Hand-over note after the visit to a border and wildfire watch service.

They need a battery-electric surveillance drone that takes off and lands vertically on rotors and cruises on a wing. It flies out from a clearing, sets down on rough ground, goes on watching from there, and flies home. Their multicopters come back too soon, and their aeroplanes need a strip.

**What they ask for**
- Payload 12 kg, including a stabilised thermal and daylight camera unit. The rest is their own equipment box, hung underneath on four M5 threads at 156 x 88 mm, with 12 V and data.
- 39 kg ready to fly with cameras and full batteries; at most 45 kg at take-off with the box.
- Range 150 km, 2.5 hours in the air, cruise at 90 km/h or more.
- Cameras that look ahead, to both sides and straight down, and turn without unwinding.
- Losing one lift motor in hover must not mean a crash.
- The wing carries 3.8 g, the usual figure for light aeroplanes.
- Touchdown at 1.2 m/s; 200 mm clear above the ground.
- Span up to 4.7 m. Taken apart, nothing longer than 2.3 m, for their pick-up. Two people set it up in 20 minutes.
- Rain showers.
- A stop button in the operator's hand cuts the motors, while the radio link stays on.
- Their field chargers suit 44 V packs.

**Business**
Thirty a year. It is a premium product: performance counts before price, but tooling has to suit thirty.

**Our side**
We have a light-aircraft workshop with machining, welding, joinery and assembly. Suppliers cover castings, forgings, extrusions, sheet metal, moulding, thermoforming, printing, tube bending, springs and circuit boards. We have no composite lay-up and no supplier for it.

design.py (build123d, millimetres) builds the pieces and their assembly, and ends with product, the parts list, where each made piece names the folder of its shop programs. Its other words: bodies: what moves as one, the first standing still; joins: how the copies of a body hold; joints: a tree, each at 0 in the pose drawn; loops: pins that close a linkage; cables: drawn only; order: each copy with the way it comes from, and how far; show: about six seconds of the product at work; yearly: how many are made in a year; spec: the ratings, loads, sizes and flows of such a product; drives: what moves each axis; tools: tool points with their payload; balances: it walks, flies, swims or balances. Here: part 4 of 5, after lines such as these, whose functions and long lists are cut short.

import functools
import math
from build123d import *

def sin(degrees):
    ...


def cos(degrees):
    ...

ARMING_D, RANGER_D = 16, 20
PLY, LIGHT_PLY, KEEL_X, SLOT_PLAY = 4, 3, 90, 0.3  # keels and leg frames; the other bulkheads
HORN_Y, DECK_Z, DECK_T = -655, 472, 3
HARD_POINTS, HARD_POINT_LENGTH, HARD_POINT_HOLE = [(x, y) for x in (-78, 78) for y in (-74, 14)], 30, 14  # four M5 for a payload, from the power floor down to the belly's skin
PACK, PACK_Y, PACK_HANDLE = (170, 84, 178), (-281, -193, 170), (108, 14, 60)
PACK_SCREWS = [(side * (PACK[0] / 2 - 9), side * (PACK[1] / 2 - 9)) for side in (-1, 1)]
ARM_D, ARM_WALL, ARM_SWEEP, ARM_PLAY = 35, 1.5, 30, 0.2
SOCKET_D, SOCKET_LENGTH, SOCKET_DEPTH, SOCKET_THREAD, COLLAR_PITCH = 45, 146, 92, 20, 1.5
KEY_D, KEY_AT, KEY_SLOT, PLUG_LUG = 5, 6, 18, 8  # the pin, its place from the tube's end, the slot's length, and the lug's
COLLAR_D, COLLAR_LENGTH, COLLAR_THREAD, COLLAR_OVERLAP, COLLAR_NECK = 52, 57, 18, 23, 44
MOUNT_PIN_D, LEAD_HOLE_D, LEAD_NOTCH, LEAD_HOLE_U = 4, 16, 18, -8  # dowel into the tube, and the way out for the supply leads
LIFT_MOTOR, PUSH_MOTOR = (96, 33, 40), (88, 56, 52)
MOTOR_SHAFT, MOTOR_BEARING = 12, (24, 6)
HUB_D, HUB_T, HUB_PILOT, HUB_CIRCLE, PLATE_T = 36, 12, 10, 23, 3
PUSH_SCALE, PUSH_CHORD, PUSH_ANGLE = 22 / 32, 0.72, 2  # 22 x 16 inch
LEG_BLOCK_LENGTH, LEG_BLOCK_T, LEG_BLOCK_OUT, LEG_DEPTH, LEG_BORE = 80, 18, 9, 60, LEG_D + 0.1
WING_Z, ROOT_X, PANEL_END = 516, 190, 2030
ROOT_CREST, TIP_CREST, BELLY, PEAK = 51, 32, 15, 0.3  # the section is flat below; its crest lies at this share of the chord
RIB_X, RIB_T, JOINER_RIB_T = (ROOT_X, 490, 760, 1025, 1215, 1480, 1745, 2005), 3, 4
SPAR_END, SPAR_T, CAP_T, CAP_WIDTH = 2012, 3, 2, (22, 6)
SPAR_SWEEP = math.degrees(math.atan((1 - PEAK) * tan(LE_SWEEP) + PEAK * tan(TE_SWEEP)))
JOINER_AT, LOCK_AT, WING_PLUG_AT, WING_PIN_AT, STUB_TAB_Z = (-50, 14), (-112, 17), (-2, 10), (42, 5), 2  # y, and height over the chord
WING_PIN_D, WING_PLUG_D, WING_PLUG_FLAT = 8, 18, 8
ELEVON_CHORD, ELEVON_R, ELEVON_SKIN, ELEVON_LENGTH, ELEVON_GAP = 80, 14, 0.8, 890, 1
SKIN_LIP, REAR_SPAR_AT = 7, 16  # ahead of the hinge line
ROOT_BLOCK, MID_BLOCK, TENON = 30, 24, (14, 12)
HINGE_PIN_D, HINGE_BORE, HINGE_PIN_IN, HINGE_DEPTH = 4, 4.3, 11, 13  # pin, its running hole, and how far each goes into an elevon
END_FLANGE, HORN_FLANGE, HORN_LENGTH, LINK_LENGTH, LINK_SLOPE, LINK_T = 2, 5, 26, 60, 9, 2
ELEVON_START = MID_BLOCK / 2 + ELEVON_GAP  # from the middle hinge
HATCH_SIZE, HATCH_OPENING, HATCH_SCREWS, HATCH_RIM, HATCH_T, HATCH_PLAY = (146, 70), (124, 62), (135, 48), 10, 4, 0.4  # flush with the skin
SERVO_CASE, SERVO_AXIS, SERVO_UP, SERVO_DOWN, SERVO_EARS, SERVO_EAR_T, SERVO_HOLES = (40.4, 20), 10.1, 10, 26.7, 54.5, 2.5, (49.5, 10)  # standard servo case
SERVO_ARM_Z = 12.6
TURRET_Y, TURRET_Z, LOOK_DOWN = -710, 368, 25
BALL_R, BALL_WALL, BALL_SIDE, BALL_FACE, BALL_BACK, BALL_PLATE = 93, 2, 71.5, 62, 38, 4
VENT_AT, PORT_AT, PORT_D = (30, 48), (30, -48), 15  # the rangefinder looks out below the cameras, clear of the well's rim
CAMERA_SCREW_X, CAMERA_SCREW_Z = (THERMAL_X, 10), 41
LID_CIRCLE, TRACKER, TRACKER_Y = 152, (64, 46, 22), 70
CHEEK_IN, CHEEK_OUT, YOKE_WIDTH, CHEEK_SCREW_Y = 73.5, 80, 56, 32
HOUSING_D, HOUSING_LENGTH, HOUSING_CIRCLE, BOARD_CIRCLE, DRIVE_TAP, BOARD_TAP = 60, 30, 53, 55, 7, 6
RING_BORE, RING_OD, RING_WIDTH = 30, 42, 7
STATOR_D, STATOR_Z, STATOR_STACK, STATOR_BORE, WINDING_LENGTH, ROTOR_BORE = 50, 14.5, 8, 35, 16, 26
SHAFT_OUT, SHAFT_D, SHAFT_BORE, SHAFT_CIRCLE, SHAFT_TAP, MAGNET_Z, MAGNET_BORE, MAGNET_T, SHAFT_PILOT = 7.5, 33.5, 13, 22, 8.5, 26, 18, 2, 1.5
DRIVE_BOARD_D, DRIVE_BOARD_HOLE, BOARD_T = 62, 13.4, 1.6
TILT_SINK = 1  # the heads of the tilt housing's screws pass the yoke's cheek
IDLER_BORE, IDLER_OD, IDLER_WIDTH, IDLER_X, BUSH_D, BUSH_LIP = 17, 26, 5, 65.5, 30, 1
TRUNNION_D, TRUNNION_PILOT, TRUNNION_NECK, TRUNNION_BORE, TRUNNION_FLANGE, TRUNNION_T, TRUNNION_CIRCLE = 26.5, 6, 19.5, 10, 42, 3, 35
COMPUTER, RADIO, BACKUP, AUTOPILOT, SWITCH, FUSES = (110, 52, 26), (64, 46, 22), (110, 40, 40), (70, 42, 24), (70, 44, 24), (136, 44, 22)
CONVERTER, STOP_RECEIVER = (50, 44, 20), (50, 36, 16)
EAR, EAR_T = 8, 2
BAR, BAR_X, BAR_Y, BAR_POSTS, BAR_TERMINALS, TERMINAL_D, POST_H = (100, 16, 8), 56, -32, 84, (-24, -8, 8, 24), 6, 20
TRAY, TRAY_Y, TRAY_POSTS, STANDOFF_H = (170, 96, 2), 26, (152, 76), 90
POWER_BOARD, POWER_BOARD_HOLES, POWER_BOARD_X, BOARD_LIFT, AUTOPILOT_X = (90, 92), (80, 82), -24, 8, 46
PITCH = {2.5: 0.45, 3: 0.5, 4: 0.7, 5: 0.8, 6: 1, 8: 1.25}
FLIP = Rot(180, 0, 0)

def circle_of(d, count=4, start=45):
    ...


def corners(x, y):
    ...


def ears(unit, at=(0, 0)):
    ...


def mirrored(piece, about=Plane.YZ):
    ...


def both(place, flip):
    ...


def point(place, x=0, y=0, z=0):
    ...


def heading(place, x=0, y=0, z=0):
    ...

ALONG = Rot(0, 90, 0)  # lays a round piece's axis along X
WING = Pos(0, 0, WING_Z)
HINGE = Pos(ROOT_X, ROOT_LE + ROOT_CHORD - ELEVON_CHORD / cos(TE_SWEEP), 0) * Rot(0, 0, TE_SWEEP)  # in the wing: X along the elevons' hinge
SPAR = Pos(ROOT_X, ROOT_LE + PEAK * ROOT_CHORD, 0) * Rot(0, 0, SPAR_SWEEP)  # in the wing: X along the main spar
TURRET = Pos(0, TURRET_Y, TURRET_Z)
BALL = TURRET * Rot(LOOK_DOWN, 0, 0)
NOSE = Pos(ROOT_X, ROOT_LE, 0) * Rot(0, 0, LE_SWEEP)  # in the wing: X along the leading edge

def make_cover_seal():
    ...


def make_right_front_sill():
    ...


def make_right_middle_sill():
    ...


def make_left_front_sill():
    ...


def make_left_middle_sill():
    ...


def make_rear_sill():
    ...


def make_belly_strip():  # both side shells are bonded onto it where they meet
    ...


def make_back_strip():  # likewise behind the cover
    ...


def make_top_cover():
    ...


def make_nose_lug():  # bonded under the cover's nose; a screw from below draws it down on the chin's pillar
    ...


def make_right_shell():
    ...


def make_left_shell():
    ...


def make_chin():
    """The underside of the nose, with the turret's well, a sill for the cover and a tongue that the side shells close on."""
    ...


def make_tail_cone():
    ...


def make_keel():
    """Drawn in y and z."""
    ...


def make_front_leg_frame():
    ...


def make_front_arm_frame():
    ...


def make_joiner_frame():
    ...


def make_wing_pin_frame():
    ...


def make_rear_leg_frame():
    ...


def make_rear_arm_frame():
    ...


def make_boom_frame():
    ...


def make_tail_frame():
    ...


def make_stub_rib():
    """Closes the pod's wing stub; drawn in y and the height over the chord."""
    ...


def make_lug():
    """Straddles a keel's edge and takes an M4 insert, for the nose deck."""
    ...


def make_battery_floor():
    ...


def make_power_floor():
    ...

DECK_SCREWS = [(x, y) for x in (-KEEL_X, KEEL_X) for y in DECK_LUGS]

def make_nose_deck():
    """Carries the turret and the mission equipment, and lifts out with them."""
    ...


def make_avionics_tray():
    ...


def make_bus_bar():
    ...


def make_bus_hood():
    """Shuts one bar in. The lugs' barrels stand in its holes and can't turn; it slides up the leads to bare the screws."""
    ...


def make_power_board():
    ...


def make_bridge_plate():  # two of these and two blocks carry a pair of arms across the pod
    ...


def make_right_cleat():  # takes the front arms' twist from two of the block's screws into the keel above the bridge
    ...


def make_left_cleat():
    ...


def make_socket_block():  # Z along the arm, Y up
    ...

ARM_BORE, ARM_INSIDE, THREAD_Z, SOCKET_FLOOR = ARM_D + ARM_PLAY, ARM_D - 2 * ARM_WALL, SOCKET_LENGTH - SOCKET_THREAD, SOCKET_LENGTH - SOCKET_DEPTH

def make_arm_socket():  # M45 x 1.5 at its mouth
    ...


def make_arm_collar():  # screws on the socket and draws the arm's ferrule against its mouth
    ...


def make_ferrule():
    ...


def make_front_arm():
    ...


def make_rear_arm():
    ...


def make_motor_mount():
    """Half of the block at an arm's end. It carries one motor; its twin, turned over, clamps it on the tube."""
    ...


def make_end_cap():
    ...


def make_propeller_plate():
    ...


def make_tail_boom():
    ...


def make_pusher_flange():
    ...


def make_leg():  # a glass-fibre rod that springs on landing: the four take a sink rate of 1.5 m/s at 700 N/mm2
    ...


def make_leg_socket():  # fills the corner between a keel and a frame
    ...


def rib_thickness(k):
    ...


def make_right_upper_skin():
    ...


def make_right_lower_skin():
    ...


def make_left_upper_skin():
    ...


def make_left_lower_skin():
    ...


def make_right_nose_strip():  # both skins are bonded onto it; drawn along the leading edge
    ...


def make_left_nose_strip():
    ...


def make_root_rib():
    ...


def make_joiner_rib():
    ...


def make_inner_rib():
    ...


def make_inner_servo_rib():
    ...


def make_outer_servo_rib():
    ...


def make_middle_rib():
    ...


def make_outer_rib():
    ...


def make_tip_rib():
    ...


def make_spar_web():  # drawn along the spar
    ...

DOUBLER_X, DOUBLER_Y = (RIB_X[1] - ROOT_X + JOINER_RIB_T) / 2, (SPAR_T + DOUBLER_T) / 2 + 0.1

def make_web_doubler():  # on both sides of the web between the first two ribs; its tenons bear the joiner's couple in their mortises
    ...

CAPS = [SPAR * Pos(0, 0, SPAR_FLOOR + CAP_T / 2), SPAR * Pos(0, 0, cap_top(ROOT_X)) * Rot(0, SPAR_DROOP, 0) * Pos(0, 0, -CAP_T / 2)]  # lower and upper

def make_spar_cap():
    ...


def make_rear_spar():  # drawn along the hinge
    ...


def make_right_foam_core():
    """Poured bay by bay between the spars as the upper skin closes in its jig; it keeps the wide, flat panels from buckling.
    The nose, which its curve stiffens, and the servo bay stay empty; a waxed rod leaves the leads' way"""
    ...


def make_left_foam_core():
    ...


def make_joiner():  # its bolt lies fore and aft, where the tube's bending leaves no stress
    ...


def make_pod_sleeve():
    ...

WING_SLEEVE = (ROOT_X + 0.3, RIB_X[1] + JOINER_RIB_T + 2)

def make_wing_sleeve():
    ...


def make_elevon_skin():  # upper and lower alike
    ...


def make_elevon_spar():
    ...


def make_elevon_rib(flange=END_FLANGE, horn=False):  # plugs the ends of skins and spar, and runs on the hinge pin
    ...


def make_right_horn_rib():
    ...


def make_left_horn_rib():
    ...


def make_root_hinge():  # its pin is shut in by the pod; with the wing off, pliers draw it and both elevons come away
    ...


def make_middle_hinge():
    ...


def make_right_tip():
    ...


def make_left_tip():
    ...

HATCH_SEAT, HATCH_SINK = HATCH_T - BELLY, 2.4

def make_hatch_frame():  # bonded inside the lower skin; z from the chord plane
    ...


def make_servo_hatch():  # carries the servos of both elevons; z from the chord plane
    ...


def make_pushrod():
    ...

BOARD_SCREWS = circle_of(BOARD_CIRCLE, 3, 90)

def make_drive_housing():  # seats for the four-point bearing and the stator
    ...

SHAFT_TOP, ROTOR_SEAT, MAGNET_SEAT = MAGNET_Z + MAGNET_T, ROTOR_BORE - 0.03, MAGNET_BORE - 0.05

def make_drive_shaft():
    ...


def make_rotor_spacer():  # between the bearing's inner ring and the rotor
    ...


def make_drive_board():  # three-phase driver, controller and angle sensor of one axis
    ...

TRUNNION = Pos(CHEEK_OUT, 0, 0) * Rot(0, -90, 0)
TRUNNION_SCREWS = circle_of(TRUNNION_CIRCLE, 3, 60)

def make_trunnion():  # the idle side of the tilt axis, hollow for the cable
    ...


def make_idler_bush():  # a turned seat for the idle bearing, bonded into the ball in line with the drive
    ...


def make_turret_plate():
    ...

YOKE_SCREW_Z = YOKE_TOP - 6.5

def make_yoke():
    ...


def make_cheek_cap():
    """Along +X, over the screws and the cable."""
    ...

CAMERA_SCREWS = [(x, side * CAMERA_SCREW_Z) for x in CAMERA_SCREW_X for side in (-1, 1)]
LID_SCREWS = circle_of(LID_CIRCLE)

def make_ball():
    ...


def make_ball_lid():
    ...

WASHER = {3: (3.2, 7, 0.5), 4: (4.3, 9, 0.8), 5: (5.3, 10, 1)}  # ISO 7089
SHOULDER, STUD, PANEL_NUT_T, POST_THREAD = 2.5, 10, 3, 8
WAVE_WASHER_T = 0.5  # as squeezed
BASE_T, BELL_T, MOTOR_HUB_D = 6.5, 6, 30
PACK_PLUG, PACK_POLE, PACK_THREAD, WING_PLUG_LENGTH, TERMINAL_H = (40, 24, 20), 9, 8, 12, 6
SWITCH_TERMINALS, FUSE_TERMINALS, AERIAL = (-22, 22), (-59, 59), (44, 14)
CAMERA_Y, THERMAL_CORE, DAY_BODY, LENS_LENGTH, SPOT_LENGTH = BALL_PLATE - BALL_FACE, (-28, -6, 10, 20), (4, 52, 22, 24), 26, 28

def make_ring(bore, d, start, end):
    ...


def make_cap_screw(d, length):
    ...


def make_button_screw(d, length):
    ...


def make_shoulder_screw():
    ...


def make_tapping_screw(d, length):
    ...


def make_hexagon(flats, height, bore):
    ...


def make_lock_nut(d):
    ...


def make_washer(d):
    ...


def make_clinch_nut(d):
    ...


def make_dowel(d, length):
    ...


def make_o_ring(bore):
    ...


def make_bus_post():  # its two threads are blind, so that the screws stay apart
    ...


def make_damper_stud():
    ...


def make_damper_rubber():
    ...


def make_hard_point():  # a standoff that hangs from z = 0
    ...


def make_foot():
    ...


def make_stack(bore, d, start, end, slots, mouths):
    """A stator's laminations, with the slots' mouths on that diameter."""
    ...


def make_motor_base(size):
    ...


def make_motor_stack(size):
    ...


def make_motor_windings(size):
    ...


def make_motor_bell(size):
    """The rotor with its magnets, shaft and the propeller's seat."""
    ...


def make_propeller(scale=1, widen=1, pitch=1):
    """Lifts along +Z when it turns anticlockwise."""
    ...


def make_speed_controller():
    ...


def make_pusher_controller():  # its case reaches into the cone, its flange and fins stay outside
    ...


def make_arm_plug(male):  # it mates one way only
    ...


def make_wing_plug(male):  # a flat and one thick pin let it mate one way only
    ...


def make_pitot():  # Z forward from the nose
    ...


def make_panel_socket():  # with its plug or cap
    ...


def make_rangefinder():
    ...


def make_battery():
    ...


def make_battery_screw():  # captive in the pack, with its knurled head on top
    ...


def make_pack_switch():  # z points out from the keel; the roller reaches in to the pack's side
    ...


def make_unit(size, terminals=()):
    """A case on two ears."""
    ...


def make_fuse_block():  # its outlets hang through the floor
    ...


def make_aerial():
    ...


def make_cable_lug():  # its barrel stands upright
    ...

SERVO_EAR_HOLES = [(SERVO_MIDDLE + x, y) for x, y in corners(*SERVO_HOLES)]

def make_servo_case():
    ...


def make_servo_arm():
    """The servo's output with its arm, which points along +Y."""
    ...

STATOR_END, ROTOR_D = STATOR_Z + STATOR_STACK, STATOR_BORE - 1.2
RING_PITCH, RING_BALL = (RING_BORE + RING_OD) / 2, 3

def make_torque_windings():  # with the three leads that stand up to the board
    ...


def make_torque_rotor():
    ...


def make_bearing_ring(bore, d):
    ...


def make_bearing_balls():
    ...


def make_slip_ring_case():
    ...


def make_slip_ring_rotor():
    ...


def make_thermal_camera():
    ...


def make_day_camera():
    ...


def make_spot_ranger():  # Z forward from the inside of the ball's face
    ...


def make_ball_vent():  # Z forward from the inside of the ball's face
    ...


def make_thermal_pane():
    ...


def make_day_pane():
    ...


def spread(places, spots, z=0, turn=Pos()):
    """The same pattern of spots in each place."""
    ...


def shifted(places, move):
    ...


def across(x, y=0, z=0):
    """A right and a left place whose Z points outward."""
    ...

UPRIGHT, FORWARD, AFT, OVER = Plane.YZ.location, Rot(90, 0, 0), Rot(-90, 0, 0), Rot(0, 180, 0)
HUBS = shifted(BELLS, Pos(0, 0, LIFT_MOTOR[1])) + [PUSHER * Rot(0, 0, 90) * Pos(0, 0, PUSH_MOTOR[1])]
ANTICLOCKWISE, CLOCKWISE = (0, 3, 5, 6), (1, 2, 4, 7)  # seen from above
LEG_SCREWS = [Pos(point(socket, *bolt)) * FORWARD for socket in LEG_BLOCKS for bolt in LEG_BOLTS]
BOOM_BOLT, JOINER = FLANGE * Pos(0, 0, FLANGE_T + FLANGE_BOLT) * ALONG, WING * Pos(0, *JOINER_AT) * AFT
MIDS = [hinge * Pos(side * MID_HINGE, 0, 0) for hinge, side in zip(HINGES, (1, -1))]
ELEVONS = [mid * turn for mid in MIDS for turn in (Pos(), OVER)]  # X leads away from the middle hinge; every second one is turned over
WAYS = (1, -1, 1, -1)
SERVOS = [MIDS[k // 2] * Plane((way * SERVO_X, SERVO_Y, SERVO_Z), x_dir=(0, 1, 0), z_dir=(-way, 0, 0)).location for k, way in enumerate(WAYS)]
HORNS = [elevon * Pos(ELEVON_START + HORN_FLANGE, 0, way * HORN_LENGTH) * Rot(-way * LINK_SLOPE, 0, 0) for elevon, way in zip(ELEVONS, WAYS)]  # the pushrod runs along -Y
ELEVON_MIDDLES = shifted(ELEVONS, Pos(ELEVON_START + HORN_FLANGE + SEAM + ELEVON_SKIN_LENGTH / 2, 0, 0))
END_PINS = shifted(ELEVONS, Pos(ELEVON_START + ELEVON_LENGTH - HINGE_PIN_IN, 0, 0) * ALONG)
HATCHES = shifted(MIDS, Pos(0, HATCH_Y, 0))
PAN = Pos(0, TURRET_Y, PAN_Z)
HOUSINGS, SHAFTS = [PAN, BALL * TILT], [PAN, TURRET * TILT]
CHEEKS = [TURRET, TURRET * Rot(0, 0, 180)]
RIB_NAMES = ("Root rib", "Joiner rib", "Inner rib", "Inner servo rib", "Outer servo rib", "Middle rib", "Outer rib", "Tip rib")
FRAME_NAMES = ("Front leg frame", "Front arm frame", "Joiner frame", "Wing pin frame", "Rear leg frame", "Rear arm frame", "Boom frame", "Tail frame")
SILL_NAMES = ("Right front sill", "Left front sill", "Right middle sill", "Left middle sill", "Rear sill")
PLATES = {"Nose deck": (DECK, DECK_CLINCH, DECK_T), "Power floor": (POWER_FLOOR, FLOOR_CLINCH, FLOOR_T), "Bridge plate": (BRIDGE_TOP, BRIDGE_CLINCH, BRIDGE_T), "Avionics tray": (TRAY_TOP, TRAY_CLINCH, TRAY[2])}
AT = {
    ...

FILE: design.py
    "Leg screw": shifted(LEG_SCREWS, Pos(0, 0, LEG_BLOCK_T / 2)),
    "Leg washer": shifted(LEG_SCREWS, FLIP * Pos(0, 0, LEG_BLOCK_T / 2 + PLY)),
    "Leg nut": shifted(LEG_SCREWS, FLIP * Pos(0, 0, LEG_BLOCK_T / 2 + PLY + WASHER[4][2])),

    "Pod sleeve": [JOINER],
    "Joiner": [JOINER],
    "Wing socket": shifted(across(ROOT_X, WING_PLUG_AT[0], WING_Z + WING_PLUG_AT[1]), OVER),
    "Wing plug": across(ROOT_X, WING_PLUG_AT[0], WING_Z + WING_PLUG_AT[1]),
    "Wing pin": shifted(across(ROOT_X + JOINER_RIB_T + 2, WING_PIN_AT[0], WING_Z + WING_PIN_AT[1]), FLIP),
    "Wing lock nut": across(ROOT_X + JOINER_RIB_T, LOCK_AT[0], WING_Z + LOCK_AT[1]),
    "Wing lock washer": shifted(across(ROOT_X - PLY, LOCK_AT[0], WING_Z + LOCK_AT[1]), FLIP),
    "Wing lock screw": shifted(across(ROOT_X - PLY - WASHER[5][2], LOCK_AT[0], WING_Z + LOCK_AT[1]), FLIP),
    **{f"{side} {part}": [WING] for side in ("Right", "Left") for part in ("upper skin", "lower skin", "foam core", "tip")},
    **{f"{side} nose strip": [place] for side, place in zip(("Right", "Left"), both(WING * NOSE, "x"))},
    **{name: [WING * Pos(side * (RIB_X[k] + rib_thickness(k) / 2), 0, 0) * UPRIGHT for side in (1, -1)] for k, name in enumerate(RIB_NAMES)},
    "Spar web": both(WING * SPAR * FORWARD, "z"),
    "Web doubler": [place for side in (-1, 1) for place in both(WING * SPAR * Pos((DOUBLER_X + side * DOUBLER_Y * sin(SPAR_SWEEP)) / cos(SPAR_SWEEP), side * DOUBLER_Y, 0) * FORWARD, "z")],
    "Spar cap": [place for cap in CAPS for place in both(WING * cap, "z")],
    "Rear spar": both(WING * HINGE * Pos(0, -REAR_SPAR_AT - SPAR_T / 2, 0) * FORWARD, "z"),
    "Wing sleeve": both(WING * Pos(WING_SLEEVE[0], *JOINER_AT), "z"),
    "Root hinge": both(WING * HINGE, "z"),
    "Middle hinge": MIDS,
    "Middle hinge pin": shifted(MIDS, ALONG * Pos(0, 0, -25)),
    "Root hinge pin": END_PINS[1:3],
    "Tip hinge pin": END_PINS[::3],
    "Right horn rib": shifted(MIDS, Pos(ELEVON_START, 0, 0)),
    "Left horn rib": shifted(MIDS, Pos(-ELEVON_START, 0, 0)),
    "Elevon rib": shifted(ELEVONS, Pos(ELEVON_START + ELEVON_LENGTH, 0, 0) * OVER),
    "Elevon spar": ELEVON_MIDDLES,
    "Elevon skin": [middle * turn for middle in ELEVON_MIDDLES for turn in (Pos(), OVER)],
    "Horn insert": shifted(HORNS, ALONG),
    "Hatch frame": HATCHES,
    "Servo hatch": HATCHES,
    "Hatch screw": spread(HATCHES, corners(*HATCH_SCREWS), HATCH_SINK - BELLY, FLIP),
    "Servo case": SERVOS,
    "Servo arm": [servo * Rot(0, 0, 90 + 90 * way) for servo, way in zip(SERVOS, WAYS)],
    "Servo screw": spread(SERVOS, SERVO_EAR_HOLES, 0, FLIP),
    "Pushrod": shifted(HORNS, Pos(SHOULDER / 2, -LINK_LENGTH / 2, 0) * UPRIGHT),
    "Pushrod pin": [horn * Pos(0, y, 0) * ALONG for horn in HORNS for y in (0, -LINK_LENGTH)],

    "Turret plate": [PAN * Pos(0, 0, -DECK_T / 2)],
    **{name: HOUSINGS for name in ("Drive housing", "Main bearing outer ring", "Main bearing balls", "Torque motor stack", "Torque motor windings")},
    **{name: SHAFTS for name in ("Drive shaft", "Main bearing inner ring", "Rotor spacer", "Torque motor rotor", "Encoder magnet")},
    "Drive board": shifted(HOUSINGS, Pos(0, 0, HOUSING_LENGTH)),
    "Drive board screw": spread(HOUSINGS, BOARD_SCREWS, HOUSING_LENGTH + BOARD_T),
    "Pan housing screw": spread([PAN], circle_of(HOUSING_CIRCLE), -DECK_T, FLIP),
    "Tilt housing screw": spread(HOUSINGS[1:], circle_of(HOUSING_CIRCLE), TILT_SINK - BALL_PLATE, FLIP),
    "Pan shaft screw": spread([TURRET], circle_of(SHAFT_CIRCLE), YOKE_SCREW_Z, FLIP),
    "Tilt shaft screw": spread(SHAFTS[1:], circle_of(SHAFT_CIRCLE), BALL_SIDE - BALL_PLATE - CHEEK_OUT, FLIP),
    "Slip ring case": [PAN],
    "Slip ring rotor": [PAN],
    "Yoke": [TURRET],
    "Trunnion": [TURRET * TRUNNION],
    "Trunnion screw": spread([TURRET * TRUNNION], TRUNNION_SCREWS, -TRUNNION_T, FLIP),
    "Idler inner ring": [TURRET * Pos(IDLER_X, 0, 0) * ALONG],
    **{name: [BALL * Pos(IDLER_X, 0, 0) * ALONG] for name in ("Idler outer ring", "Idler bush")},
    "Cheek cap": CHEEKS,
    "Cheek screw": [cheek * Pos(CHEEK_OUT + 3.5, y, 0) * ALONG for cheek in CHEEKS for y in (-CHEEK_SCREW_Y, CHEEK_SCREW_Y)],
    **{name: [BALL] for name in ("Ball", "Ball lid", "Thermal camera", "Day camera", "Thermal pane", "Day pane")},
    "Spot ranger": [BALL * Pos(PORT_AT[0], CAMERA_Y, PORT_AT[1]) * FORWARD],
    "Ball vent": [BALL * Pos(VENT_AT[0], CAMERA_Y, VENT_AT[1]) * FORWARD],
    "Camera screw": [BALL * Pos(x, -BALL_FACE, z) * FORWARD for x, z in CAMERA_SCREWS],
    "Video tracker": [BALL * Pos(0, TRACKER_Y, 0) * FORWARD],
    "Tracker screw": spread([BALL * Pos(0, TRACKER_Y, 0) * FORWARD], ears(TRACKER), EAR_T),
    "Lid screw": [BALL * Pos(x, BALL_BACK + 2.5, z) * AFT for x, z in LID_SCREWS],
}


def placed(name, piece):
    return [place * piece for place in AT[name]]


if __name__ == "__main__":
    assembly = Compound(children=[
        *placed("Top cover", make_top_cover()),  # Top cover
        *placed("Right shell", make_right_shell()),  # Right shell
        *placed("Left shell", make_left_shell()),  # Left shell
        *placed("Chin", make_chin()),  # Chin
        *placed("Tail cone", make_tail_cone()),  # Tail cone
        *placed("Right front sill", make_right_front_sill()),  # Right front sill
        *placed("Left front sill", make_left_front_sill()),  # Left front sill
        *placed("Right middle sill", make_right_middle_sill()),  # Right middle sill
        *placed("Left middle sill", make_left_middle_sill()),  # Left middle sill
        *placed("Rear sill", make_rear_sill()),  # Rear sill
        *placed("Cover seal", make_cover_seal()),  # Cover seal
        *placed("Belly strip", make_belly_strip()),  # Belly strip
        *placed("Back strip", make_back_strip()),  # Back strip
        *placed("Keel", make_keel()),  # Keel
        *placed("Front leg frame", make_front_leg_frame()),  # Front leg frame
        *placed("Front arm frame", make_front_arm_frame()),  # Front arm frame
        *placed("Joiner frame", make_joiner_frame()),  # Joiner frame
        *placed("Wing pin frame", make_wing_pin_frame()),  # Wing pin frame
        *placed("Rear leg frame", make_rear_leg_frame()),  # Rear leg frame
        *placed("Rear arm frame", make_rear_arm_frame()),  # Rear arm frame
        *placed("Boom frame", make_boom_frame()),  # Boom frame
        *placed("Tail frame", make_tail_frame()),  # Tail frame
        *placed("Stub rib", make_stub_rib()),  # Stub rib
        *placed("Battery floor", make_battery_floor()),  # Battery floor
        *placed("Power floor", make_power_floor()),  # Power floor
        *placed("Nose deck", make_nose_deck()),  # Nose deck
        *placed("Avionics tray", make_avionics_tray()),  # Avionics tray
        *placed("Lug", make_lug()),  # Lug
        *placed("Nose lug", make_nose_lug()),  # Nose lug
        *placed("Lug insert", make_ring(4, 5, -6, 0)),  # Lug insert
        *placed("Cover insert", make_ring(4, 5, -6, 0)),  # Cover insert
        *placed("Cover screw", make_button_screw(4, 10)),  # Cover screw
        *placed("Nose screw", make_button_screw(4, 10)),  # Nose screw
        *placed("Deck screw", make_button_screw(4, 10)),  # Deck screw
        *placed("Pitot", make_pitot()),  # Pitot
        *placed("Arming socket", make_panel_socket()),  # Arming socket
        *placed("Arming nut", make_hexagon(19, PANEL_NUT_T, ARMING_D)),  # Arming nut
        *placed("Power socket", make_panel_socket()),  # Power socket
        *placed("Payload socket", make_panel_socket()),  # Payload socket
        *placed("Socket nut", make_hexagon(19, PANEL_NUT_T, ARMING_D)),  # Socket nut
        *placed("Rangefinder", make_rangefinder()),  # Rangefinder
        *placed("Rangefinder nut", make_hexagon(24, PANEL_NUT_T, RANGER_D)),  # Rangefinder nut
        *placed("Hard point", make_hard_point()),  # Hard point
        *placed("Hard point nut", make_clinch_nut(5)),  # Hard point nut
        *placed("Battery", make_battery()),  # Battery
        *placed("Battery screw", make_battery_screw()),  # Battery screw
        *placed("Battery clinch nut", make_clinch_nut(5)),  # Battery clinch nut
        *placed("Pack switch", make_pack_switch()),  # Pack switch
        *placed("Bus post", make_bus_post()),  # Bus post
        *placed("Bus bar", make_bus_bar()),  # Bus bar
        *placed("Bus bar screw", make_button_screw(4, 14)),  # Bus bar screw
        *placed("Cable lug", make_cable_lug()),  # Cable lug
        *placed("Terminal washer", make_ring(6.4, 12, 0, WAVE_WASHER_T)),  # Terminal washer
        *placed("Terminal screw", make_cap_screw(TERMINAL_D, 10)),  # Terminal screw
        *placed("Bus hood", make_bus_hood()),  # Bus hood
        *placed("Main switch", make_unit(SWITCH, SWITCH_TERMINALS)),  # Main switch
        *placed("Fuse block", make_fuse_block()),  # Fuse block
        *placed("Tray post", make_hexagon(8, STANDOFF_H, 4)),  # Tray post
        *placed("Post screw", make_button_screw(4, 10)),  # Post screw
        *placed("Damper rubber", make_damper_rubber()),  # Damper rubber
        *placed("Damper lower stud", make_damper_stud()),  # Damper lower stud
        *placed("Damper upper stud", make_damper_stud()),  # Damper upper stud
        *placed("Gel mount", make_damper_rubber()),  # Gel mount
        *placed("Gel mount lower stud", make_damper_stud()),  # Gel mount lower stud
        *placed("Gel mount upper stud", make_damper_stud()),  # Gel mount upper stud
        *placed("Tray nut", make_lock_nut(4)),  # Tray nut
        *placed("Turret nut", make_lock_nut(4)),  # Turret nut
        *placed("Board standoff", make_ring(3, 4.2, 0, BOARD_LIFT)),  # Board standoff
        *placed("Power board", make_power_board()),  # Power board
        *placed("Power board screw", make_button_screw(3, 8)),  # Power board screw
        *placed("Autopilot", make_unit(AUTOPILOT)),  # Autopilot
        *placed("Mission computer", make_unit(COMPUTER)),  # Mission computer
        *placed("Radio", make_unit(RADIO)),  # Radio
        *placed("Backup battery", make_unit(BACKUP)),  # Backup battery
        *placed("Satellite receiver", make_aerial()),  # Satellite receiver
        *placed("Turret converter", make_unit(CONVERTER)),  # Turret converter
        *placed("Stop receiver", make_unit(STOP_RECEIVER)),  # Stop receiver
        *placed("Unit screw", make_button_screw(3, 8)),  # Unit screw
        *placed("Unit clinch nut", make_clinch_nut(3)),  # Unit clinch nut
        *placed("Bridge plate", make_bridge_plate()),  # Bridge plate
        *placed("Socket block", make_socket_block()),  # Socket block
        *placed("Block key", make_dowel(KEY_D, 8)),  # Block key
        *placed("Bridge screw", make_button_screw(4, 10)),  # Bridge screw
        *placed("Right cleat", make_right_cleat()),  # Right cleat
        *placed("Left cleat", make_left_cleat()),  # Left cleat
        *placed("Cleat screw", make_button_screw(4, 10)),  # Cleat screw
        *placed("Cleat bolt", make_button_screw(4, 14)),  # Cleat bolt
        *placed("Cleat washer", make_washer(4)),  # Cleat washer
        *placed("Cleat nut", make_lock_nut(4)),  # Cleat nut
        *placed("Arm socket", make_arm_socket()),  # Arm socket
        *placed("Arm key", make_dowel(KEY_D, 6)),  # Arm key
        *placed("Arm receptacle", make_arm_plug(False)),  # Arm receptacle
        *placed("Arm plug", make_arm_plug(True)),  # Arm plug
        *placed("Front arm", make_front_arm()),  # Front arm
        *placed("Rear arm", make_rear_arm()),  # Rear arm
        *placed("Ferrule", make_ferrule()),  # Ferrule
        *placed("Arm collar", make_arm_collar()),  # Arm collar
        *placed("Collar seal", make_o_ring(ARM_D)),  # Collar seal
        *placed("Stop ring", make_o_ring(ARM_D - 1)),  # Stop ring
        *placed("Motor mount", make_motor_mount()),  # Motor mount
        *placed("Mount dowel", make_dowel(MOUNT_PIN_D, 8)),  # Mount dowel
        *placed("Clamp screw", make_cap_screw(4, 16)),  # Clamp screw
        *placed("End cap", make_end_cap()),  # End cap
        *placed("Lift motor base", make_motor_base(LIFT_MOTOR)),  # Lift motor base
        *placed("Lift motor stack", make_motor_stack(LIFT_MOTOR)),  # Lift motor stack
        *placed("Lift motor windings", make_motor_windings(LIFT_MOTOR)),  # Lift motor windings
        *placed("Lift motor bearing", make_ring(MOTOR_SHAFT, MOTOR_BEARING[0], 0, MOTOR_BEARING[1])),  # Lift motor bearing
        *placed("Lift motor bell", make_motor_bell(LIFT_MOTOR)),  # Lift motor bell
        *placed("Pusher motor base", make_motor_base(PUSH_MOTOR)),  # Pusher motor base
        *placed("Pusher motor stack", make_motor_stack(PUSH_MOTOR)),  # Pusher motor stack
        *placed("Pusher motor windings", make_motor_windings(PUSH_MOTOR)),  # Pusher motor windings
        *placed("Pusher motor bearing", make_ring(MOTOR_SHAFT, MOTOR_BEARING[0], 0, MOTOR_BEARING[1])),  # Pusher motor bearing
        *placed("Pusher motor bell", make_motor_bell(PUSH_MOTOR)),  # Pusher motor bell
        *placed("Motor screw", make_cap_screw(4, 10)),  # Motor screw
        *placed("Anticlockwise propeller", make_propeller()),  # Anticlockwise propeller
        *placed("Clockwise propeller", mirrored(make_propeller())),  # Clockwise propeller
        *placed("Pusher propeller", make_propeller(PUSH_SCALE, PUSH_CHORD, PUSH_ANGLE)),  # Pusher propeller
        *placed("Propeller plate", make_propeller_plate()),  # Propeller plate
        *placed("Propeller screw", make_button_screw(3, 20)),  # Propeller screw
        *placed("Speed controller", make_speed_controller()),  # Speed controller
        *placed("Controller screw", make_cap_screw(3, 12)),  # Controller screw
        *placed("Pusher controller", make_pusher_controller()),  # Pusher controller
        *placed("Tail controller screw", make_button_screw(3, 8)),  # Tail controller screw
        *placed("Tail controller insert", make_ring(3, 4, -6, 0)),  # Tail controller insert
        *placed("Tail boom", make_tail_boom()),  # Tail boom
        *placed("Pusher flange", make_pusher_flange()),  # Pusher flange
        *placed("Cross bolt", make_cap_screw(4, 50)),  # Cross bolt
        *placed("Cross bolt nut", make_lock_nut(4)),  # Cross bolt nut
        *placed("Leg", make_leg()),  # Leg
        *placed("Foot", make_foot()),  # Foot
        *placed("Leg socket", make_leg_socket()),  # Leg socket
        *placed("Leg screw", make_cap_screw(4, 35)),  # Leg screw
        *placed("Leg washer", make_washer(4)),  # Leg washer
        *placed("Leg nut", make_lock_nut(4)),  # Leg nut
        *placed("Pod sleeve", make_pod_sleeve()),  # Pod sleeve
        *placed("Joiner", make_joiner()),  # Joiner
        *placed("Wing socket", make_wing_plug(False)),  # Wing socket
        *placed("Wing plug", make_wing_plug(True)),  # Wing plug
        *placed("Wing pin", make_dowel(WING_PIN_D, 20)),  # Wing pin
        *placed("Wing lock nut", make_clinch_nut(5)),  # Wing lock nut
        *placed("Wing lock washer", make_washer(5)),  # Wing lock washer
        *placed("Wing lock screw", make_cap_screw(5, 12)),  # Wing lock screw
        *placed("Right upper skin", make_right_upper_skin()),  # Right upper skin
        *placed("Right lower skin", make_right_lower_skin()),  # Right lower skin
        *placed("Right nose strip", make_right_nose_strip()),  # Right nose strip
        *placed("Right foam core", make_right_foam_core()),  # Right foam core
        *placed("Right tip", make_right_tip()),  # Right tip
        *placed("Left upper skin", make_left_upper_skin()),  # Left upper skin
        *placed("Left lower skin", make_left_lower_skin()),  # Left lower skin
        *placed("Left nose strip", make_left_nose_strip()),  # Left nose strip
        *placed("Left foam core", make_left_foam_core()),  # Left foam core
        *placed("Left tip", make_left_tip()),  # Left tip
        *placed("Root rib", make_root_rib()),  # Root rib
        *placed("Joiner rib", make_joiner_rib()),  # Joiner rib
        *placed("Inner rib", make_inner_rib()),  # Inner rib
        *placed("Inner servo rib", make_inner_servo_rib()),  # Inner servo rib
        *placed("Outer servo rib", make_outer_servo_rib()),  # Outer servo rib
        *placed("Middle rib", make_middle_rib()),  # Middle rib
        *placed("Outer rib", make_outer_rib()),  # Outer rib
        *placed("Tip rib", make_tip_rib()),  # Tip rib
        *placed("Spar web", make_spar_web()),  # Spar web
        *placed("Web doubler", make_web_doubler()),  # Web doubler
        *placed("Spar cap", make_spar_cap()),  # Spar cap
        *placed("Rear spar", make_rear_spar()),  # Rear spar
        *placed("Wing sleeve", make_wing_sleeve()),  # Wing sleeve
        *placed("Root hinge", make_root_hinge()),  # Root hinge
        *placed("Middle hinge", make_middle_hinge()),  # Middle hinge
        *placed("Middle hinge pin", make_dowel(HINGE_PIN_D, 50)),  # Middle hinge pin
        *placed("Root hinge pin", make_dowel(HINGE_PIN_D, 40)),  # Root hinge pin
        *placed("Tip hinge pin", make_dowel(HINGE_PIN_D, 26)),  # Tip hinge pin
        *placed("Right horn rib", make_right_horn_rib()),  # Right horn rib
        *placed("Left horn rib", make_left_horn_rib()),  # Left horn rib
        *placed("Elevon rib", make_elevon_rib()),  # Elevon rib
        *placed("Elevon spar", make_elevon_spar()),  # Elevon spar
        *placed("Elevon skin", make_elevon_skin()),  # Elevon skin
        *placed("Horn insert", make_ring(3, 4, -4, 0)),  # Horn insert
        *placed("Hatch frame", make_hatch_frame()),  # Hatch frame
        *placed("Servo hatch", make_servo_hatch()),  # Servo hatch
        *placed("Hatch screw", make_tapping_screw(2.9, 9.5)),  # Hatch screw
        *placed("Servo case", make_servo_case()),  # Servo case
        *placed("Servo arm", make_servo_arm()),  # Servo arm
        *placed("Servo screw", make_tapping_screw(3.5, 9.5)),  # Servo screw
        *placed("Pushrod", make_pushrod()),  # Pushrod
        *placed("Pushrod pin", make_shoulder_screw()),  # Pushrod pin
        *placed("Turret plate", make_turret_plate()),  # Turret plate
        *placed("Drive housing", make_drive_housing()),  # Drive housing
        *placed("Main bearing outer ring", make_bearing_ring(RING_PITCH + 0.6 * RING_BALL, RING_OD)),  # Main bearing outer ring
        *placed("Main bearing balls", make_bearing_balls()),  # Main bearing balls
        *placed("Main bearing inner ring", make_bearing_ring(RING_BORE, RING_PITCH - 0.6 * RING_BALL)),  # Main bearing inner ring
        *placed("Torque motor stack", make_stack(STATOR_BORE, STATOR_D, STATOR_Z, STATOR_END, 18, STATOR_BORE)),  # Torque motor stack
        *placed("Torque motor windings", make_torque_windings()),  # Torque motor windings
        *placed("Torque motor rotor", make_torque_rotor()),  # Torque motor rotor
        *placed("Drive shaft", make_drive_shaft()),  # Drive shaft
        *placed("Rotor spacer", make_rotor_spacer()),  # Rotor spacer
        *placed("Encoder magnet", make_ring(MAGNET_BORE, 24, MAGNET_Z, SHAFT_TOP)),  # Encoder magnet
        *placed("Drive board", make_drive_board()),  # Drive board
        *placed("Drive board screw", make_button_screw(2.5, 6)),  # Drive board screw
        *placed("Pan housing screw", make_button_screw(3, 8)),  # Pan housing screw
        *placed("Tilt housing screw", make_button_screw(3, 8)),  # Tilt housing screw
        *placed("Pan shaft screw", make_cap_screw(3, 12)),  # Pan shaft screw
        *placed("Tilt shaft screw", make_cap_screw(3, 12)),  # Tilt shaft screw
        *placed("Slip ring case", make_slip_ring_case()),  # Slip ring case
        *placed("Slip ring rotor", make_slip_ring_rotor()),  # Slip ring rotor
        *placed("Yoke", make_yoke()),  # Yoke
        *placed("Trunnion", make_trunnion()),  # Trunnion
        *placed("Trunnion screw", make_tapping_screw(2.9, 9.5)),  # Trunnion screw
        *placed("Idler inner ring", make_ring(IDLER_BORE, 19.9, 0, IDLER_WIDTH)),  # Idler inner ring
        *placed("Idler outer ring", make_ring(20.4, IDLER_OD, 0, IDLER_WIDTH)),  # Idler outer ring
        *placed("Idler bush", make_idler_bush()),  # Idler bush
        *placed("Cheek cap", make_cheek_cap()),  # Cheek cap
        *placed("Cheek screw", make_tapping_screw(2.2, 9.5)),  # Cheek screw
        *placed("Ball", make_ball()),  # Ball
        *placed("Ball lid", make_ball_lid()),  # Ball lid
        *placed("Thermal camera", make_thermal_camera()),  # Thermal camera
        *placed("Day camera", make_day_camera()),  # Day camera
        *placed("Thermal pane", make_thermal_pane()),  # Thermal pane
        *placed("Day pane", make_day_pane()),  # Day pane
        *placed("Spot ranger", make_spot_ranger()),  # Spot ranger
        *placed("Ball vent", make_ball_vent()),  # Ball vent
        *placed("Camera screw", make_button_screw(3, 8)),  # Camera screw
        *placed("Video tracker", make_unit(TRACKER)),  # Video tracker
        *placed("Tracker screw", make_tapping_screw(2.9, 9.5)),  # Tracker screw
        *placed("Lid screw", make_tapping_screw(2.9, 9.5)),  # Lid screw
    ])


# ---------------------------------------------------------------- pieces

GREY, BLACK, TURRET_GREY, ALLOY, SHEET_ALLOY = "#a3b8c6 paint", "black anodised", "#7d8288 paint", "aluminium 6061-T6", "aluminium 5052-H32"
MADE = [("ASA", GREY, ["Top cover", "Right shell", "Left shell", "Right upper skin", "Right lower skin", "Left upper skin", "Left lower skin", "Elevon skin"]),
        ("ASA", "grey plastic", ["Belly strip", "Right nose strip", "Left nose strip"]),
        ("PA12", GREY, ["Chin", "Tail cone", "Right tip", "Left tip", "Root hinge", "Middle hinge", "Right horn rib", "Left horn rib", "Elevon rib", "Servo hatch"]),
        ("PA12", TURRET_GREY, ["Yoke", "Cheek cap", "Ball", "Ball lid"]),
        ("PA12", "#30323a paint", ["End cap"]),
        ("PA12", "white plastic", ["Lug", "Nose lug", "Hatch frame", *SILL_NAMES, "Back strip", "Bus hood"]),
        ("plywood", "birch", ["Keel", *FRAME_NAMES, *RIB_NAMES[2:], "Spar web", "Rear spar"]),
        (SHEET_ALLOY, "aluminium", ["Battery floor", "Power floor", "Nose deck", "Avionics tray", "Turret plate"]),
        (ALLOY, "aluminium", ["Bridge plate", "Socket block", "Ferrule", "Tail boom", "Leg socket", "Pod sleeve", "Wing sleeve", *RIB_NAMES[:2], "Elevon spar", "Pushrod",
                              "Drive housing", "Drive shaft", "Rotor spacer", "Trunnion", "Idler bush", "Stub rib", "Web doubler", "Right cleat", "Left cleat"]),
        ("aluminium 7075-T6", "aluminium", ["Joiner", "Spar cap"]),
        (ALLOY, GREY, ["Arm socket", "Front arm", "Rear arm"]),
        (ALLOY, BLACK, ["Arm collar", "Motor mount", "Propeller plate", "Pusher flange"]),
        ("copper", "tin", ["Bus bar"]),
        ("FR4", "green", ["Power board", "Drive board"])]
# Screws in metal threads carry thread locker; those that are undone in the field, a locking patch
STANDARD = {"INSERT M4x6": ["Lug insert", "Cover insert"], "INSERT M3x4": ["Horn insert"], "INSERT M3x6": ["Tail controller insert"],
            "CLINCH M3": ["Unit clinch nut"], "CLINCH M5": ["Battery clinch nut", "Wing lock nut", "Hard point nut"],
            "STANDOFF M3x8": ["Board standoff"], "ISO7089 M4": ["Leg washer", "Cleat washer"], "ISO7089 M5": ["Wing lock washer"], "DIN137 M6": ["Terminal washer"],
            "ORING 34x2": ["Stop ring"], "ORING 35x2": ["Collar seal"],
            "ISO10511 M4": ["Tray nut", "Turret nut", "Cross bolt nut", "Leg nut", "Cleat nut"],
            "ISO7380 M2.5x6": ["Drive board screw"], "ISO7380 M3x8": ["Power board screw", "Unit screw", "Pan housing screw", "Tilt housing screw", "Camera screw", "Tail controller screw"],
            "ISO7380 M3x20": ["Propeller screw"],
            "ISO7380 M4x10": ["Cover screw", "Deck screw", "Post screw", "Nose screw", "Bridge screw", "Cleat screw"], "ISO7380 M4x14": ["Bus bar screw", "Cleat bolt"],
            "ISO4762 M3x12": ["Controller screw", "Pan shaft screw", "Tilt shaft screw"], "ISO4762 M4x10": ["Motor screw"],
            "ISO4762 M4x16": ["Clamp screw"], "ISO4762 M4x35": ["Leg screw"], "ISO4762 M4x50": ["Cross bolt"],
            "ISO4762 M5x12": ["Wing lock screw"], "ISO4762 M6x10": ["Terminal screw"],
            "TAPPING 2.2x9.5": ["Cheek screw"], "TAPPING 2.9x9.5": ["Hatch screw", "Trunnion screw", "Tracker screw", "Lid screw"], "TAPPING 3.5x9.5": ["Servo screw"],
            "ISO2338 4x8": ["Mount dowel"], "ISO2338 4x26": ["Tip hinge pin"], "ISO2338 4x40": ["Root hinge pin"], "ISO2338 4x50": ["Middle hinge pin"],
            "ISO2338 5x6": ["Arm key"], "ISO2338 5x8": ["Block key"], "ISO2338 8x20": ["Wing pin"],
            "BEARING 6803": ["Idler inner ring", "Idler outer ring"]}


def thread(d, start, end, male=False, pitch=None):
    return {"male": male, "d": d, "pitch": pitch or PITCH[d], "from": list(start), "to": list(end)}


def unit(name, material, finish, grams, *threads):
    return {"bought": name, "material": material, "finish": finish, "grams": grams, **({"threads": list(threads)} if threads else {})}

def outrunner(title, name, size, grams):
    return {f"{title} base": unit(name, "aluminium", BLACK, grams[0], *(thread(4, (x, y, 0), (x, y, BASE_T)) for x, y in circle_of(size[2]))),
            f"{title} stack": unit(name, "laminated silicon steel", "steel", grams[1]),
            f"{title} windings": unit(name, "copper", "copper", grams[2]),
            f"{title} bearing": unit(name, "bearing steel", "ground steel", 11),
            f"{title} bell": unit(name, "aluminium, steel and neodymium", BLACK, grams[3], *(thread(3, (x, y, size[1]), (x, y, size[1] - BELL_T)) for x, y in circle_of(HUB_CIRCLE)))}


def camera_threads(x):
    return [thread(3, (x, CAMERA_Y, z), (x, CAMERA_Y + 5, z)) for z in (-CAMERA_SCREW_Z, CAMERA_SCREW_Z)]


DAMPER_NAME, GEL_NAME = "waisted silicone buffer mount 15 x 15 M4, two studs 10 mm, 7.5 N/mm", "waisted silicone gel mount 15 x 15 M4, two studs 10 mm, 1 N/mm"
PACK_NAME = "lithium-ion battery pack 12S 44 V 25 Ah, with fuse 250 A, protection circuit, thermistor, keyed plug, handle and two captive thumb screws"
ARM_PLUG_NAME, WING_PLUG_NAME = "round keyed power connector 32 mm, four 5 mm contacts of 80 A and bus", "round keyed panel connector 18 mm, four ways of 10 A"
SERVO_NAME = "hobby servo standard 65 g, digital, 270 deg, 3.2 N m, with 26 mm aluminium arm"
TORQUE_NAME, RING_NAME = "frameless torque motor 50 x 8, bore 26, 0.25 N m, gimbal winding 12 V 1.25 A", "thin section bearing 30 x 42 x 7, four-point"
SLIP_RING_NAME = "capsule slip ring 12 mm, 12 ways of 2 A"
PIECES = {
    **{name: {"folder": name.lower().replace(" ", "_"), "material": material, "finish": finish} for material, finish, names in MADE for name in names},
    **{name: {"bought": size} for size, names in STANDARD.items() for name in names},
    **outrunner("Lift motor", "brushless outrunner motor 96 x 33, 100 rpm/V, 48 V 1400 W", LIFT_MOTOR, (50, 130, 95, 125)),
    **outrunner("Pusher motor", "brushless outrunner motor 88 x 56, 190 rpm/V, 48 V 6000 W", PUSH_MOTOR, (70, 470, 100, 230)),
    "Anticlockwise propeller": unit("carbon propeller 32 x 11 inch, anticlockwise", "carbon fibre", "#3a3f48 plastic", 105),
    "Clockwise propeller": unit("carbon propeller 32 x 11 inch, clockwise", "carbon fibre", "#3a3f48 plastic", 105),
    "Pusher propeller": unit("carbon propeller 22 x 16 inch", "carbon fibre", "#26282c plastic", 70),
    "Speed controller": unit("brushless speed controller 12S, 80 A, CAN, potted in its heat sink", "aluminium", "aluminium", 70),
    "Pusher controller": unit("brushless speed controller 12S, 160 A, CAN, potted in its flanged heat sink", "aluminium", "aluminium", 140),
    "Battery": unit(PACK_NAME, "lithium cells in a plastic case", "#2c3340 plastic", 4930),
    "Battery screw": unit(PACK_NAME, "stainless steel", "steel", 35, thread(5, (0, 0, -PACK[2]), (0, 0, -PACK[2] - PACK_THREAD), True)),
    "Backup battery": unit("lithium-ion battery pack 6S 21.6 V 2 Ah, with charger from 44 V, protection circuit and thermistor", "lithium cells in a plastic case", "#24508c plastic", 330),
    "Main switch": unit("solid-state main switch 60 V 300 A, 700 A for 10 s, with precharge, current sensor and two switched outlets fused at 5 A and 10 A", "aluminium", BLACK, 160),
    "Fuse block": unit("fuse block 58 V, slow fuses 8 x 60 A and 1 x 150 A, with CAN hub", "PA6-GF30", "black plastic", 260),
    "Turret converter": unit("step-down converter 44 V to 12 V 10 A, with fused outlets", "aluminium", BLACK, 110),
    "Stop receiver": unit("remote stop receiver with its own radio, a relay contact and an input that suspends the stop on silence, 44 V 1 W", "ABS", "#d8b41c plastic", 35),
    "Pack switch": unit("sealed roller lever switch 28 x 10 x 16, with leads", "PA6-GF30", "black plastic", 8),
    "Autopilot": unit("autopilot with three inertial units and barometer, 5 V 3 W", "aluminium", "#d86a1c paint", 80),
    "Mission computer": unit("video and mission computer with CAN hub, 12 V 12 W", "aluminium", BLACK, 180),
    "Radio": unit("data link radio with built-in aerials, 12 V 8 W", "aluminium", "aluminium", 90),
    "Satellite receiver": unit("satellite navigation receiver with patch aerial, compass and two-aerial heading, CAN, 5 V 0.5 W", "ABS", "black plastic", 30),
    "Pitot": unit("pitot tube with airspeed sensor, CAN, 5 V 0.2 W", "aluminium", BLACK, 12),
    **{name: unit(title, "PA6", finish, 14, thread(ARMING_D, (0, 0, 0), (0, 0, 10), True, 1.5)) for name, title, finish in (
        ("Arming socket", "panel socket M16 with shorting plug", "red plastic"), ("Power socket", "panel socket M16, four ways of 10 A, with bridging plug", "black plastic"),
        ("Payload socket", "panel socket M16 for 12 V and data, with cap", "grey plastic"))},
    **{name: unit("thin panel nut M16x1.5", "brass", "nickel", 3, thread(ARMING_D, (0, 0, 0), (0, 0, PANEL_NUT_T), pitch=1.5)) for name in ("Arming nut", "Socket nut")},
    "Rangefinder": unit("laser altimeter M20, CAN, 5 V 0.7 W", "aluminium", BLACK, 24, thread(RANGER_D, (0, 0, 0), (0, 0, 12), True, 1.5)),
    "Rangefinder nut": unit("thin panel nut M20x1.5", "brass", "nickel", 5, thread(RANGER_D, (0, 0, 0), (0, 0, PANEL_NUT_T), pitch=1.5)),
    "Bus post": unit("standoff insulator M4 x 20", "PA6-GF30", "red plastic", 5, thread(4, (0, 0, 0), (0, 0, POST_THREAD)), thread(4, (0, 0, POST_H), (0, 0, POST_H - POST_THREAD))),
    "Tray post": unit("hexagon standoff M4 x 90, female-female, aluminium", "aluminium", "aluminium", 11, thread(4, (0, 0, 0), (0, 0, 12)), thread(4, (0, 0, STANDOFF_H), (0, 0, STANDOFF_H - 12))),
    "Cable lug": unit("crimp cable lug M6, 16 to 25 mm2, angled, sleeved", "copper", "tin", 8),
    "Hard point": unit("hexagon standoff M5 x 30, male-female, stainless steel", "stainless steel", "steel", 12,
                       thread(5, (0, 0, 0), (0, 0, PACK_THREAD), True), thread(5, (0, 0, -HARD_POINT_LENGTH), (0, 0, -HARD_POINT_LENGTH / 2))),
    "Cover seal": unit("sponge cord 3 mm, EPDM foam", "EPDM foam", "black rubber", 10),
    "Damper rubber": {**unit(DAMPER_NAME, "silicone rubber, 30 shore a", "black", 1.4), "flexible": True},
    "Gel mount": {**unit(GEL_NAME, "silicone gel", "white rubber", 1.2), "flexible": True},
    **{f"{mount} {end} stud": unit(name, "zinc steel", "zinc steel", 2.9, thread(4, (0, 0, 0), (0, 0, -STUD), True)) for mount, name in (("Damper", DAMPER_NAME), ("Gel mount", GEL_NAME)) for end in ("lower", "upper")},
    "Arm receptacle": unit(f"{ARM_PLUG_NAME}, socket", "PA6-GF30", "black plastic", 40),
    "Arm plug": unit(f"{ARM_PLUG_NAME}, pins", "PA6-GF30", "black plastic", 38),
    "Wing socket": unit(f"{WING_PLUG_NAME}, socket", "PA6", "black plastic", 5),
    "Wing plug": unit(f"{WING_PLUG_NAME}, pins", "PA6", "black plastic", 5),
    **{f"{side} foam core": unit(f"two-part pouring foam, rigid polyurethane 32 kg/m3, for the {side.lower()} wing", "polyurethane foam", "#e6dcb4 plastic", 360) for side in ("Right", "Left")},
    "Leg": unit("pultruded glass-fibre rod 12 x 377", "glass-fibre epoxy", "#5c6168 plastic", 85),
    "Foot": unit("rubber push-on foot for 12 mm", "rubber EPDM", "#4a4d52 rubber", 2),
    "Servo case": unit(SERVO_NAME, "pa6, glass-filled", "black plastic", 63.8),
    "Servo arm": unit(SERVO_NAME, "aluminium", BLACK, 5, thread(3, (0, HORN_LENGTH, SERVO_ARM_Z), (0, HORN_LENGTH, SERVO_ARM_Z + HORN_FLANGE))),
    "Pushrod pin": unit("shoulder screw 4 x 2.5, M3", "stainless steel", "steel", 1.2, thread(3, (0, 0, 0), (0, 0, -4), True)),
    "Main bearing outer ring": unit(RING_NAME, "bearing steel", "ground steel", 12),
    "Main bearing inner ring": unit(RING_NAME, "bearing steel", "ground steel", 10.2),
    "Main bearing balls": unit(RING_NAME, "steel balls in a brass cage", "brass", 2.8),
    "Torque motor stack": unit(TORQUE_NAME, "laminated silicon steel", "steel", 39.6),
    "Torque motor windings": unit(TORQUE_NAME, "copper, potted", "copper", 43),
    "Torque motor rotor": unit(TORQUE_NAME, "steel ring with neodymium magnets", "nickel", 32.5),
    "Encoder magnet": unit("ring magnet 24 x 18 x 2, magnetised across, neodymium", "neodymium", "nickel", 3),
    "Slip ring case": unit(SLIP_RING_NAME, "PC", "black plastic", 6),
    "Slip ring rotor": unit(SLIP_RING_NAME, "PC", "brass", 3),
    "Thermal camera": unit("thermal camera 640 x 512 with 60 mm lens, 12 V 3 W", "aluminium", BLACK, 240, *camera_threads(CAMERA_SCREW_X[0])),
    "Day camera": unit("zoom block camera 30 x, 12 V 4 W", "aluminium", BLACK, 250, *camera_threads(CAMERA_SCREW_X[1])),
    "Video tracker": unit("video encoder and tracker with inertial sensor, 12 V 4 W", "aluminium", "aluminium", 140),
    "Spot ranger": unit("laser rangefinder module 20 mm, 5 V 1 W", "aluminium", "#6a6e74 paint", 22),
    "Ball vent": unit("membrane vent plug 15 mm", "PA6", "#6a6e74 plastic", 2),
    "Thermal pane": unit("germanium window 62 x 3", "germanium", "#8f9468 paint", 48),
    "Day pane": unit("coated glass window 53 x 54 x 3", "glass", "#0b0d0c plastic", 19),
}
PIECES["Arm socket"]["threads"] = [thread(SOCKET_D, (0, 0, THREAD_Z), (0, 0, SOCKET_LENGTH), True, COLLAR_PITCH)]
PIECES["Arm collar"]["threads"] = [thread(SOCKET_D, (0, 0, 0), (0, 0, COLLAR_THREAD), pitch=COLLAR_PITCH)]


def named(name, k=0, of=1):
    """The copies of a piece, or the k-th of so many equal shares of them."""
    count = len(AT[name]) // of
    return [f"{name}-{n + 1}" for n in range(k * count, (k + 1) * count)]


def one(name, k=0):
    return f"{name}-{k + 1}"


def on_plate(plate, name):
    """The unit screws or clinch nuts of one plate."""
    hosts = [host for host, (_, spots, _) in PLATES.items() for _ in spots]
    return [copy for copy, host in zip(named(name), hosts, strict=True) if host == plate]


def numbers(vector):
    return [round(v, 4) for v in Vector(vector)]


# ---------------------------------------------------------------- what moves

CORNERS = ("right front", "left front", "right rear", "left rear")
ROTOR_NAMES = [f"{corner} {level} rotor" for corner in CORNERS for level in ("upper", "lower")] + ["pusher"]
ELEVON_NAMES = ["right outer", "right inner", "left inner", "left outer"]
SIDES = ("Right", "Left")
ELEVON_RANGE = [-20, 20]


def motor(k, part):
    return one(f"Lift motor {part}", k) if k < 8 else one(f"Pusher motor {part}")


def whole_motor(k):
    return [motor(k, part) for part in ("base", "stack", "windings", "bell")] + (named("Lift motor bearing", k, 8) if k < 8 else named("Pusher motor bearing"))


def propeller(k):
    if k == 8:
        return one("Pusher propeller")
    return one("Clockwise propeller", CLOCKWISE.index(k)) if k in CLOCKWISE else one("Anticlockwise propeller", ANTICLOCKWISE.index(k))


def horn_rib(k):
    return one("Left horn rib" if k % 2 else "Right horn rib", k // 2)


def arm_tube(k):
    return one("Rear arm" if k > 1 else "Front arm", k % 2)


def stator_side(k):
    return [one(name, k) for name in ("Drive housing", "Main bearing outer ring", "Main bearing balls", "Torque motor stack", "Torque motor windings", "Drive board")] + named("Drive board screw", k, 2)


def rotor_side(k):
    return [one(name, k) for name in ("Drive shaft", "Main bearing inner ring", "Rotor spacer", "Torque motor rotor", "Encoder magnet")]


def all_of(*names):
    return [copy for name in names for copy in named(name)]


def hinge(name, on, moves, place, axis, span=None):
    return {"name": name, "type": "hinge", "on": on, "moves": moves, "at": numbers(place.position), "axis": numbers(heading(place, *axis)), **({"range": span} if span else {})}


BODIES = {
    "airframe": named("Keel"),
    **{name: [motor(k, "bell"), propeller(k), one("Propeller plate", k), *named("Propeller screw", k, 9)] for k, name in enumerate(ROTOR_NAMES)},
    **{f"{name} elevon": [horn_rib(k), one("Elevon rib", k), one("Elevon spar", k), *named("Elevon skin", k, 4), one("Horn insert", k), one("Pushrod pin", 2 * k)] for k, name in enumerate(ELEVON_NAMES)},
    **{f"{name} servo arm": [one("Servo arm", k), one("Pushrod pin", 2 * k + 1)] for k, name in enumerate(ELEVON_NAMES)},
    **{f"{name} pushrod": [one("Pushrod", k)] for k, name in enumerate(ELEVON_NAMES)},
    "yoke": rotor_side(0) + rotor_side(1) + all_of("Yoke", "Pan shaft screw", "Tilt shaft screw", "Slip ring rotor", "Trunnion", "Trunnion screw", "Idler inner ring", "Cheek cap", "Cheek screw"),
    "ball": stator_side(1) + all_of("Ball", "Ball lid", "Lid screw", "Video tracker", "Tracker screw", "Tilt housing screw", "Idler bush", "Idler outer ring", "Thermal camera", "Day camera", "Spot ranger", "Ball vent", "Camera screw", "Thermal pane", "Day pane"),
}
JOINTS = [
    *(hinge(name, "airframe", name, HUBS[k], (0, 0, -1 if k % 2 or k == 8 else 1)) for k, name in enumerate(ROTOR_NAMES)),
    *(joint for k, name in enumerate(ELEVON_NAMES) for joint in (
        hinge(f"{name} elevon", "airframe", f"{name} elevon", MIDS[k // 2] * Pos(WAYS[k] * MID_BLOCK, 0, 0), (1, 0, 0), ELEVON_RANGE),
        hinge(f"{name} servo", "airframe", f"{name} servo arm", SERVOS[k] * Pos(0, 0, SERVO_UP), (0, 0, -WAYS[k])),
        hinge(f"{name} pushrod", f"{name} servo arm", f"{name} pushrod", HORNS[k] * Pos(SHOULDER / 2, -LINK_LENGTH, 0), (WAYS[k], 0, 0)))),
    hinge("pan", "airframe", "yoke", PAN, (0, 0, 1)),
    hinge("tilt", "yoke", "ball", TURRET, (1, 0, 0), [-20 - LOOK_DOWN, 110 - LOOK_DOWN]),
]
LOOPS = [{"between": [f"{name} pushrod", f"{name} elevon"], "at": numbers(point(HORNS[k], SHOULDER / 2)), "axis": numbers(heading(HORNS[k], WAYS[k]))} for k, name in enumerate(ELEVON_NAMES)]
DRIVES = [
    *({"joint": name, "by": [motor(k, "stack"), motor(k, "bell")], "rated": 3.5, "peak": 5.5, "speed": 3800 * 6} for k, name in enumerate(ROTOR_NAMES[:8])),
    {"joint": "pusher", "by": [motor(8, "stack"), motor(8, "bell")], "rated": 5.5, "peak": 7, "speed": 7200 * 6},  # 125 N of thrust at 28 m/s, against 100 N of drag
    *({"joint": f"{name} elevon", "by": [one("Servo case", k), one("Servo arm", k)], "rated": 1.05, "peak": 3.2, "speed": 400} for k, name in enumerate(ELEVON_NAMES)),
    *({"joint": name, "by": [one("Torque motor stack", k), one("Torque motor rotor", k)], "rated": 0.25, "peak": 0.5, "speed": 300} for k, name in enumerate(("pan", "tilt"))),  # the driver's 2.5 A sets the peak
]


# ---------------------------------------------------------------- joins

def each(first, second, how="glue"):
    """Joins every copy of one list with every copy of the other."""
    return [[a, b, how] for a in first for b in second]


def paired(first, second, how="glue"):
    return [[a, b, how] for a, b in zip(first, second, strict=True)]


def wing_joins(k):
    side = SIDES[k]
    skins, ribs, caps = [one(f"{side} lower skin"), one(f"{side} upper skin")], [one(name, k) for name in RIB_NAMES], [one("Spar cap", k), one("Spar cap", k + 2)]
    return [*each(ribs, [*skins, one("Spar web", k), one("Rear spar", k)]), *each(caps, [one("Spar web", k)]), *paired(caps, skins),
            *each(ribs[:2], [*caps, one("Wing sleeve", k)]), *each(skins, [one(f"{side} tip"), one("Rear spar", k)]),
            *each([one("Rear spar", k)], [one("Root hinge", k), one("Middle hinge", k)]), *each(skins[:1], [skins[1], one("Hatch frame", k)]),
            *each(skins, [one(f"{side} nose strip"), one(f"{side} foam core")]),
            *each(named("Web doubler")[k::2], [one("Spar web", k), *caps, *ribs[:2]]), *each([one("Tip hinge pin", k)], [one(f"{side} tip")])]


def elevon_joins(k):
    skins, ribs, spar = named("Elevon skin", k, 4), [horn_rib(k), one("Elevon rib", k)], [one("Elevon spar", k)]
    return [*each(skins, ribs + spar), *each(spar, ribs), [*skins, "glue"], [one("Horn insert", k), horn_rib(k), "press"]]


SHELLS, FRAMES = all_of("Right shell", "Left shell"), all_of(*FRAME_NAMES)
JOINS = [
    *each(named("Keel"), FRAMES + all_of("Battery floor", "Power floor", "Bridge plate", "Pod sleeve", "Chin")),
    *each(SHELLS, FRAMES + all_of("Chin", "Tail cone", "Rear sill", "Belly strip", "Back strip")), [*SHELLS, "glue"],
    *paired(SHELLS * 2, all_of(*SILL_NAMES[:4])), *paired(named("Stub rib") * 2, all_of(*SILL_NAMES[:4])), *each(named("Cover seal"), all_of("Chin", *SILL_NAMES)),
    *paired(named("Cover insert"), all_of(*SILL_NAMES[:2]) * 2 + all_of(*SILL_NAMES[2:4]) + named("Rear sill") * 2, "press"),
    *paired(all_of("Right cleat", "Left cleat"), named("Keel")), *each(all_of("Right cleat", "Left cleat"), [one("Bridge plate")]),
    *(join for end in range(2) for join in each(named("Bridge plate", end, 2), named("Socket block", end, 2) + FRAMES[5 * end:5 * end + 2])),
    *each(named("Stub rib"), all_of("Joiner frame", "Wing pin frame", "Pod sleeve")),
    *each(named("Tail boom"), all_of("Boom frame", "Tail frame", "Tail cone")), *each(named("Tail controller insert"), named("Tail cone"), "press"),
    *paired(named("Lug"), [one("Keel", int(x < 0)) for x, _ in DECK_SCREWS]),
    *paired(named("Lug insert"), all_of("Lug", "Nose lug"), "press"), *paired(named("Nose lug"), named("Top cover")), *paired(named("Pitot"), named("Chin")),
    *paired(named("Satellite receiver"), [one("Nose deck"), one("Bridge plate", 2)]),
    *paired(named("Battery clinch nut"), [floor for floor in named("Battery floor") for _ in PACK_SCREWS], "press"),
    *each(named("Pack switch"), [one("Keel")]),
    *(join for plate in PLATES for join in each(on_plate(plate, "Unit clinch nut"), [one(plate)], "press")), *each(named("Hard point nut"), named("Power floor"), "press"),
    *each(named("Board standoff"), named("Avionics tray"), "press"),
    *paired(named("Arm socket"), named("Socket block")), *paired(named("Arm receptacle"), named("Arm socket")), *paired(named("Arm key"), named("Arm socket"), "press"),
    *paired(named("Block key"), named("Socket block"), "press"), *paired(named("Leg"), named("Leg socket")),
    *(join for k in range(4) for join in each([arm_tube(k)], [one(name, k) for name in ("Arm plug", "Ferrule", "End cap")])),
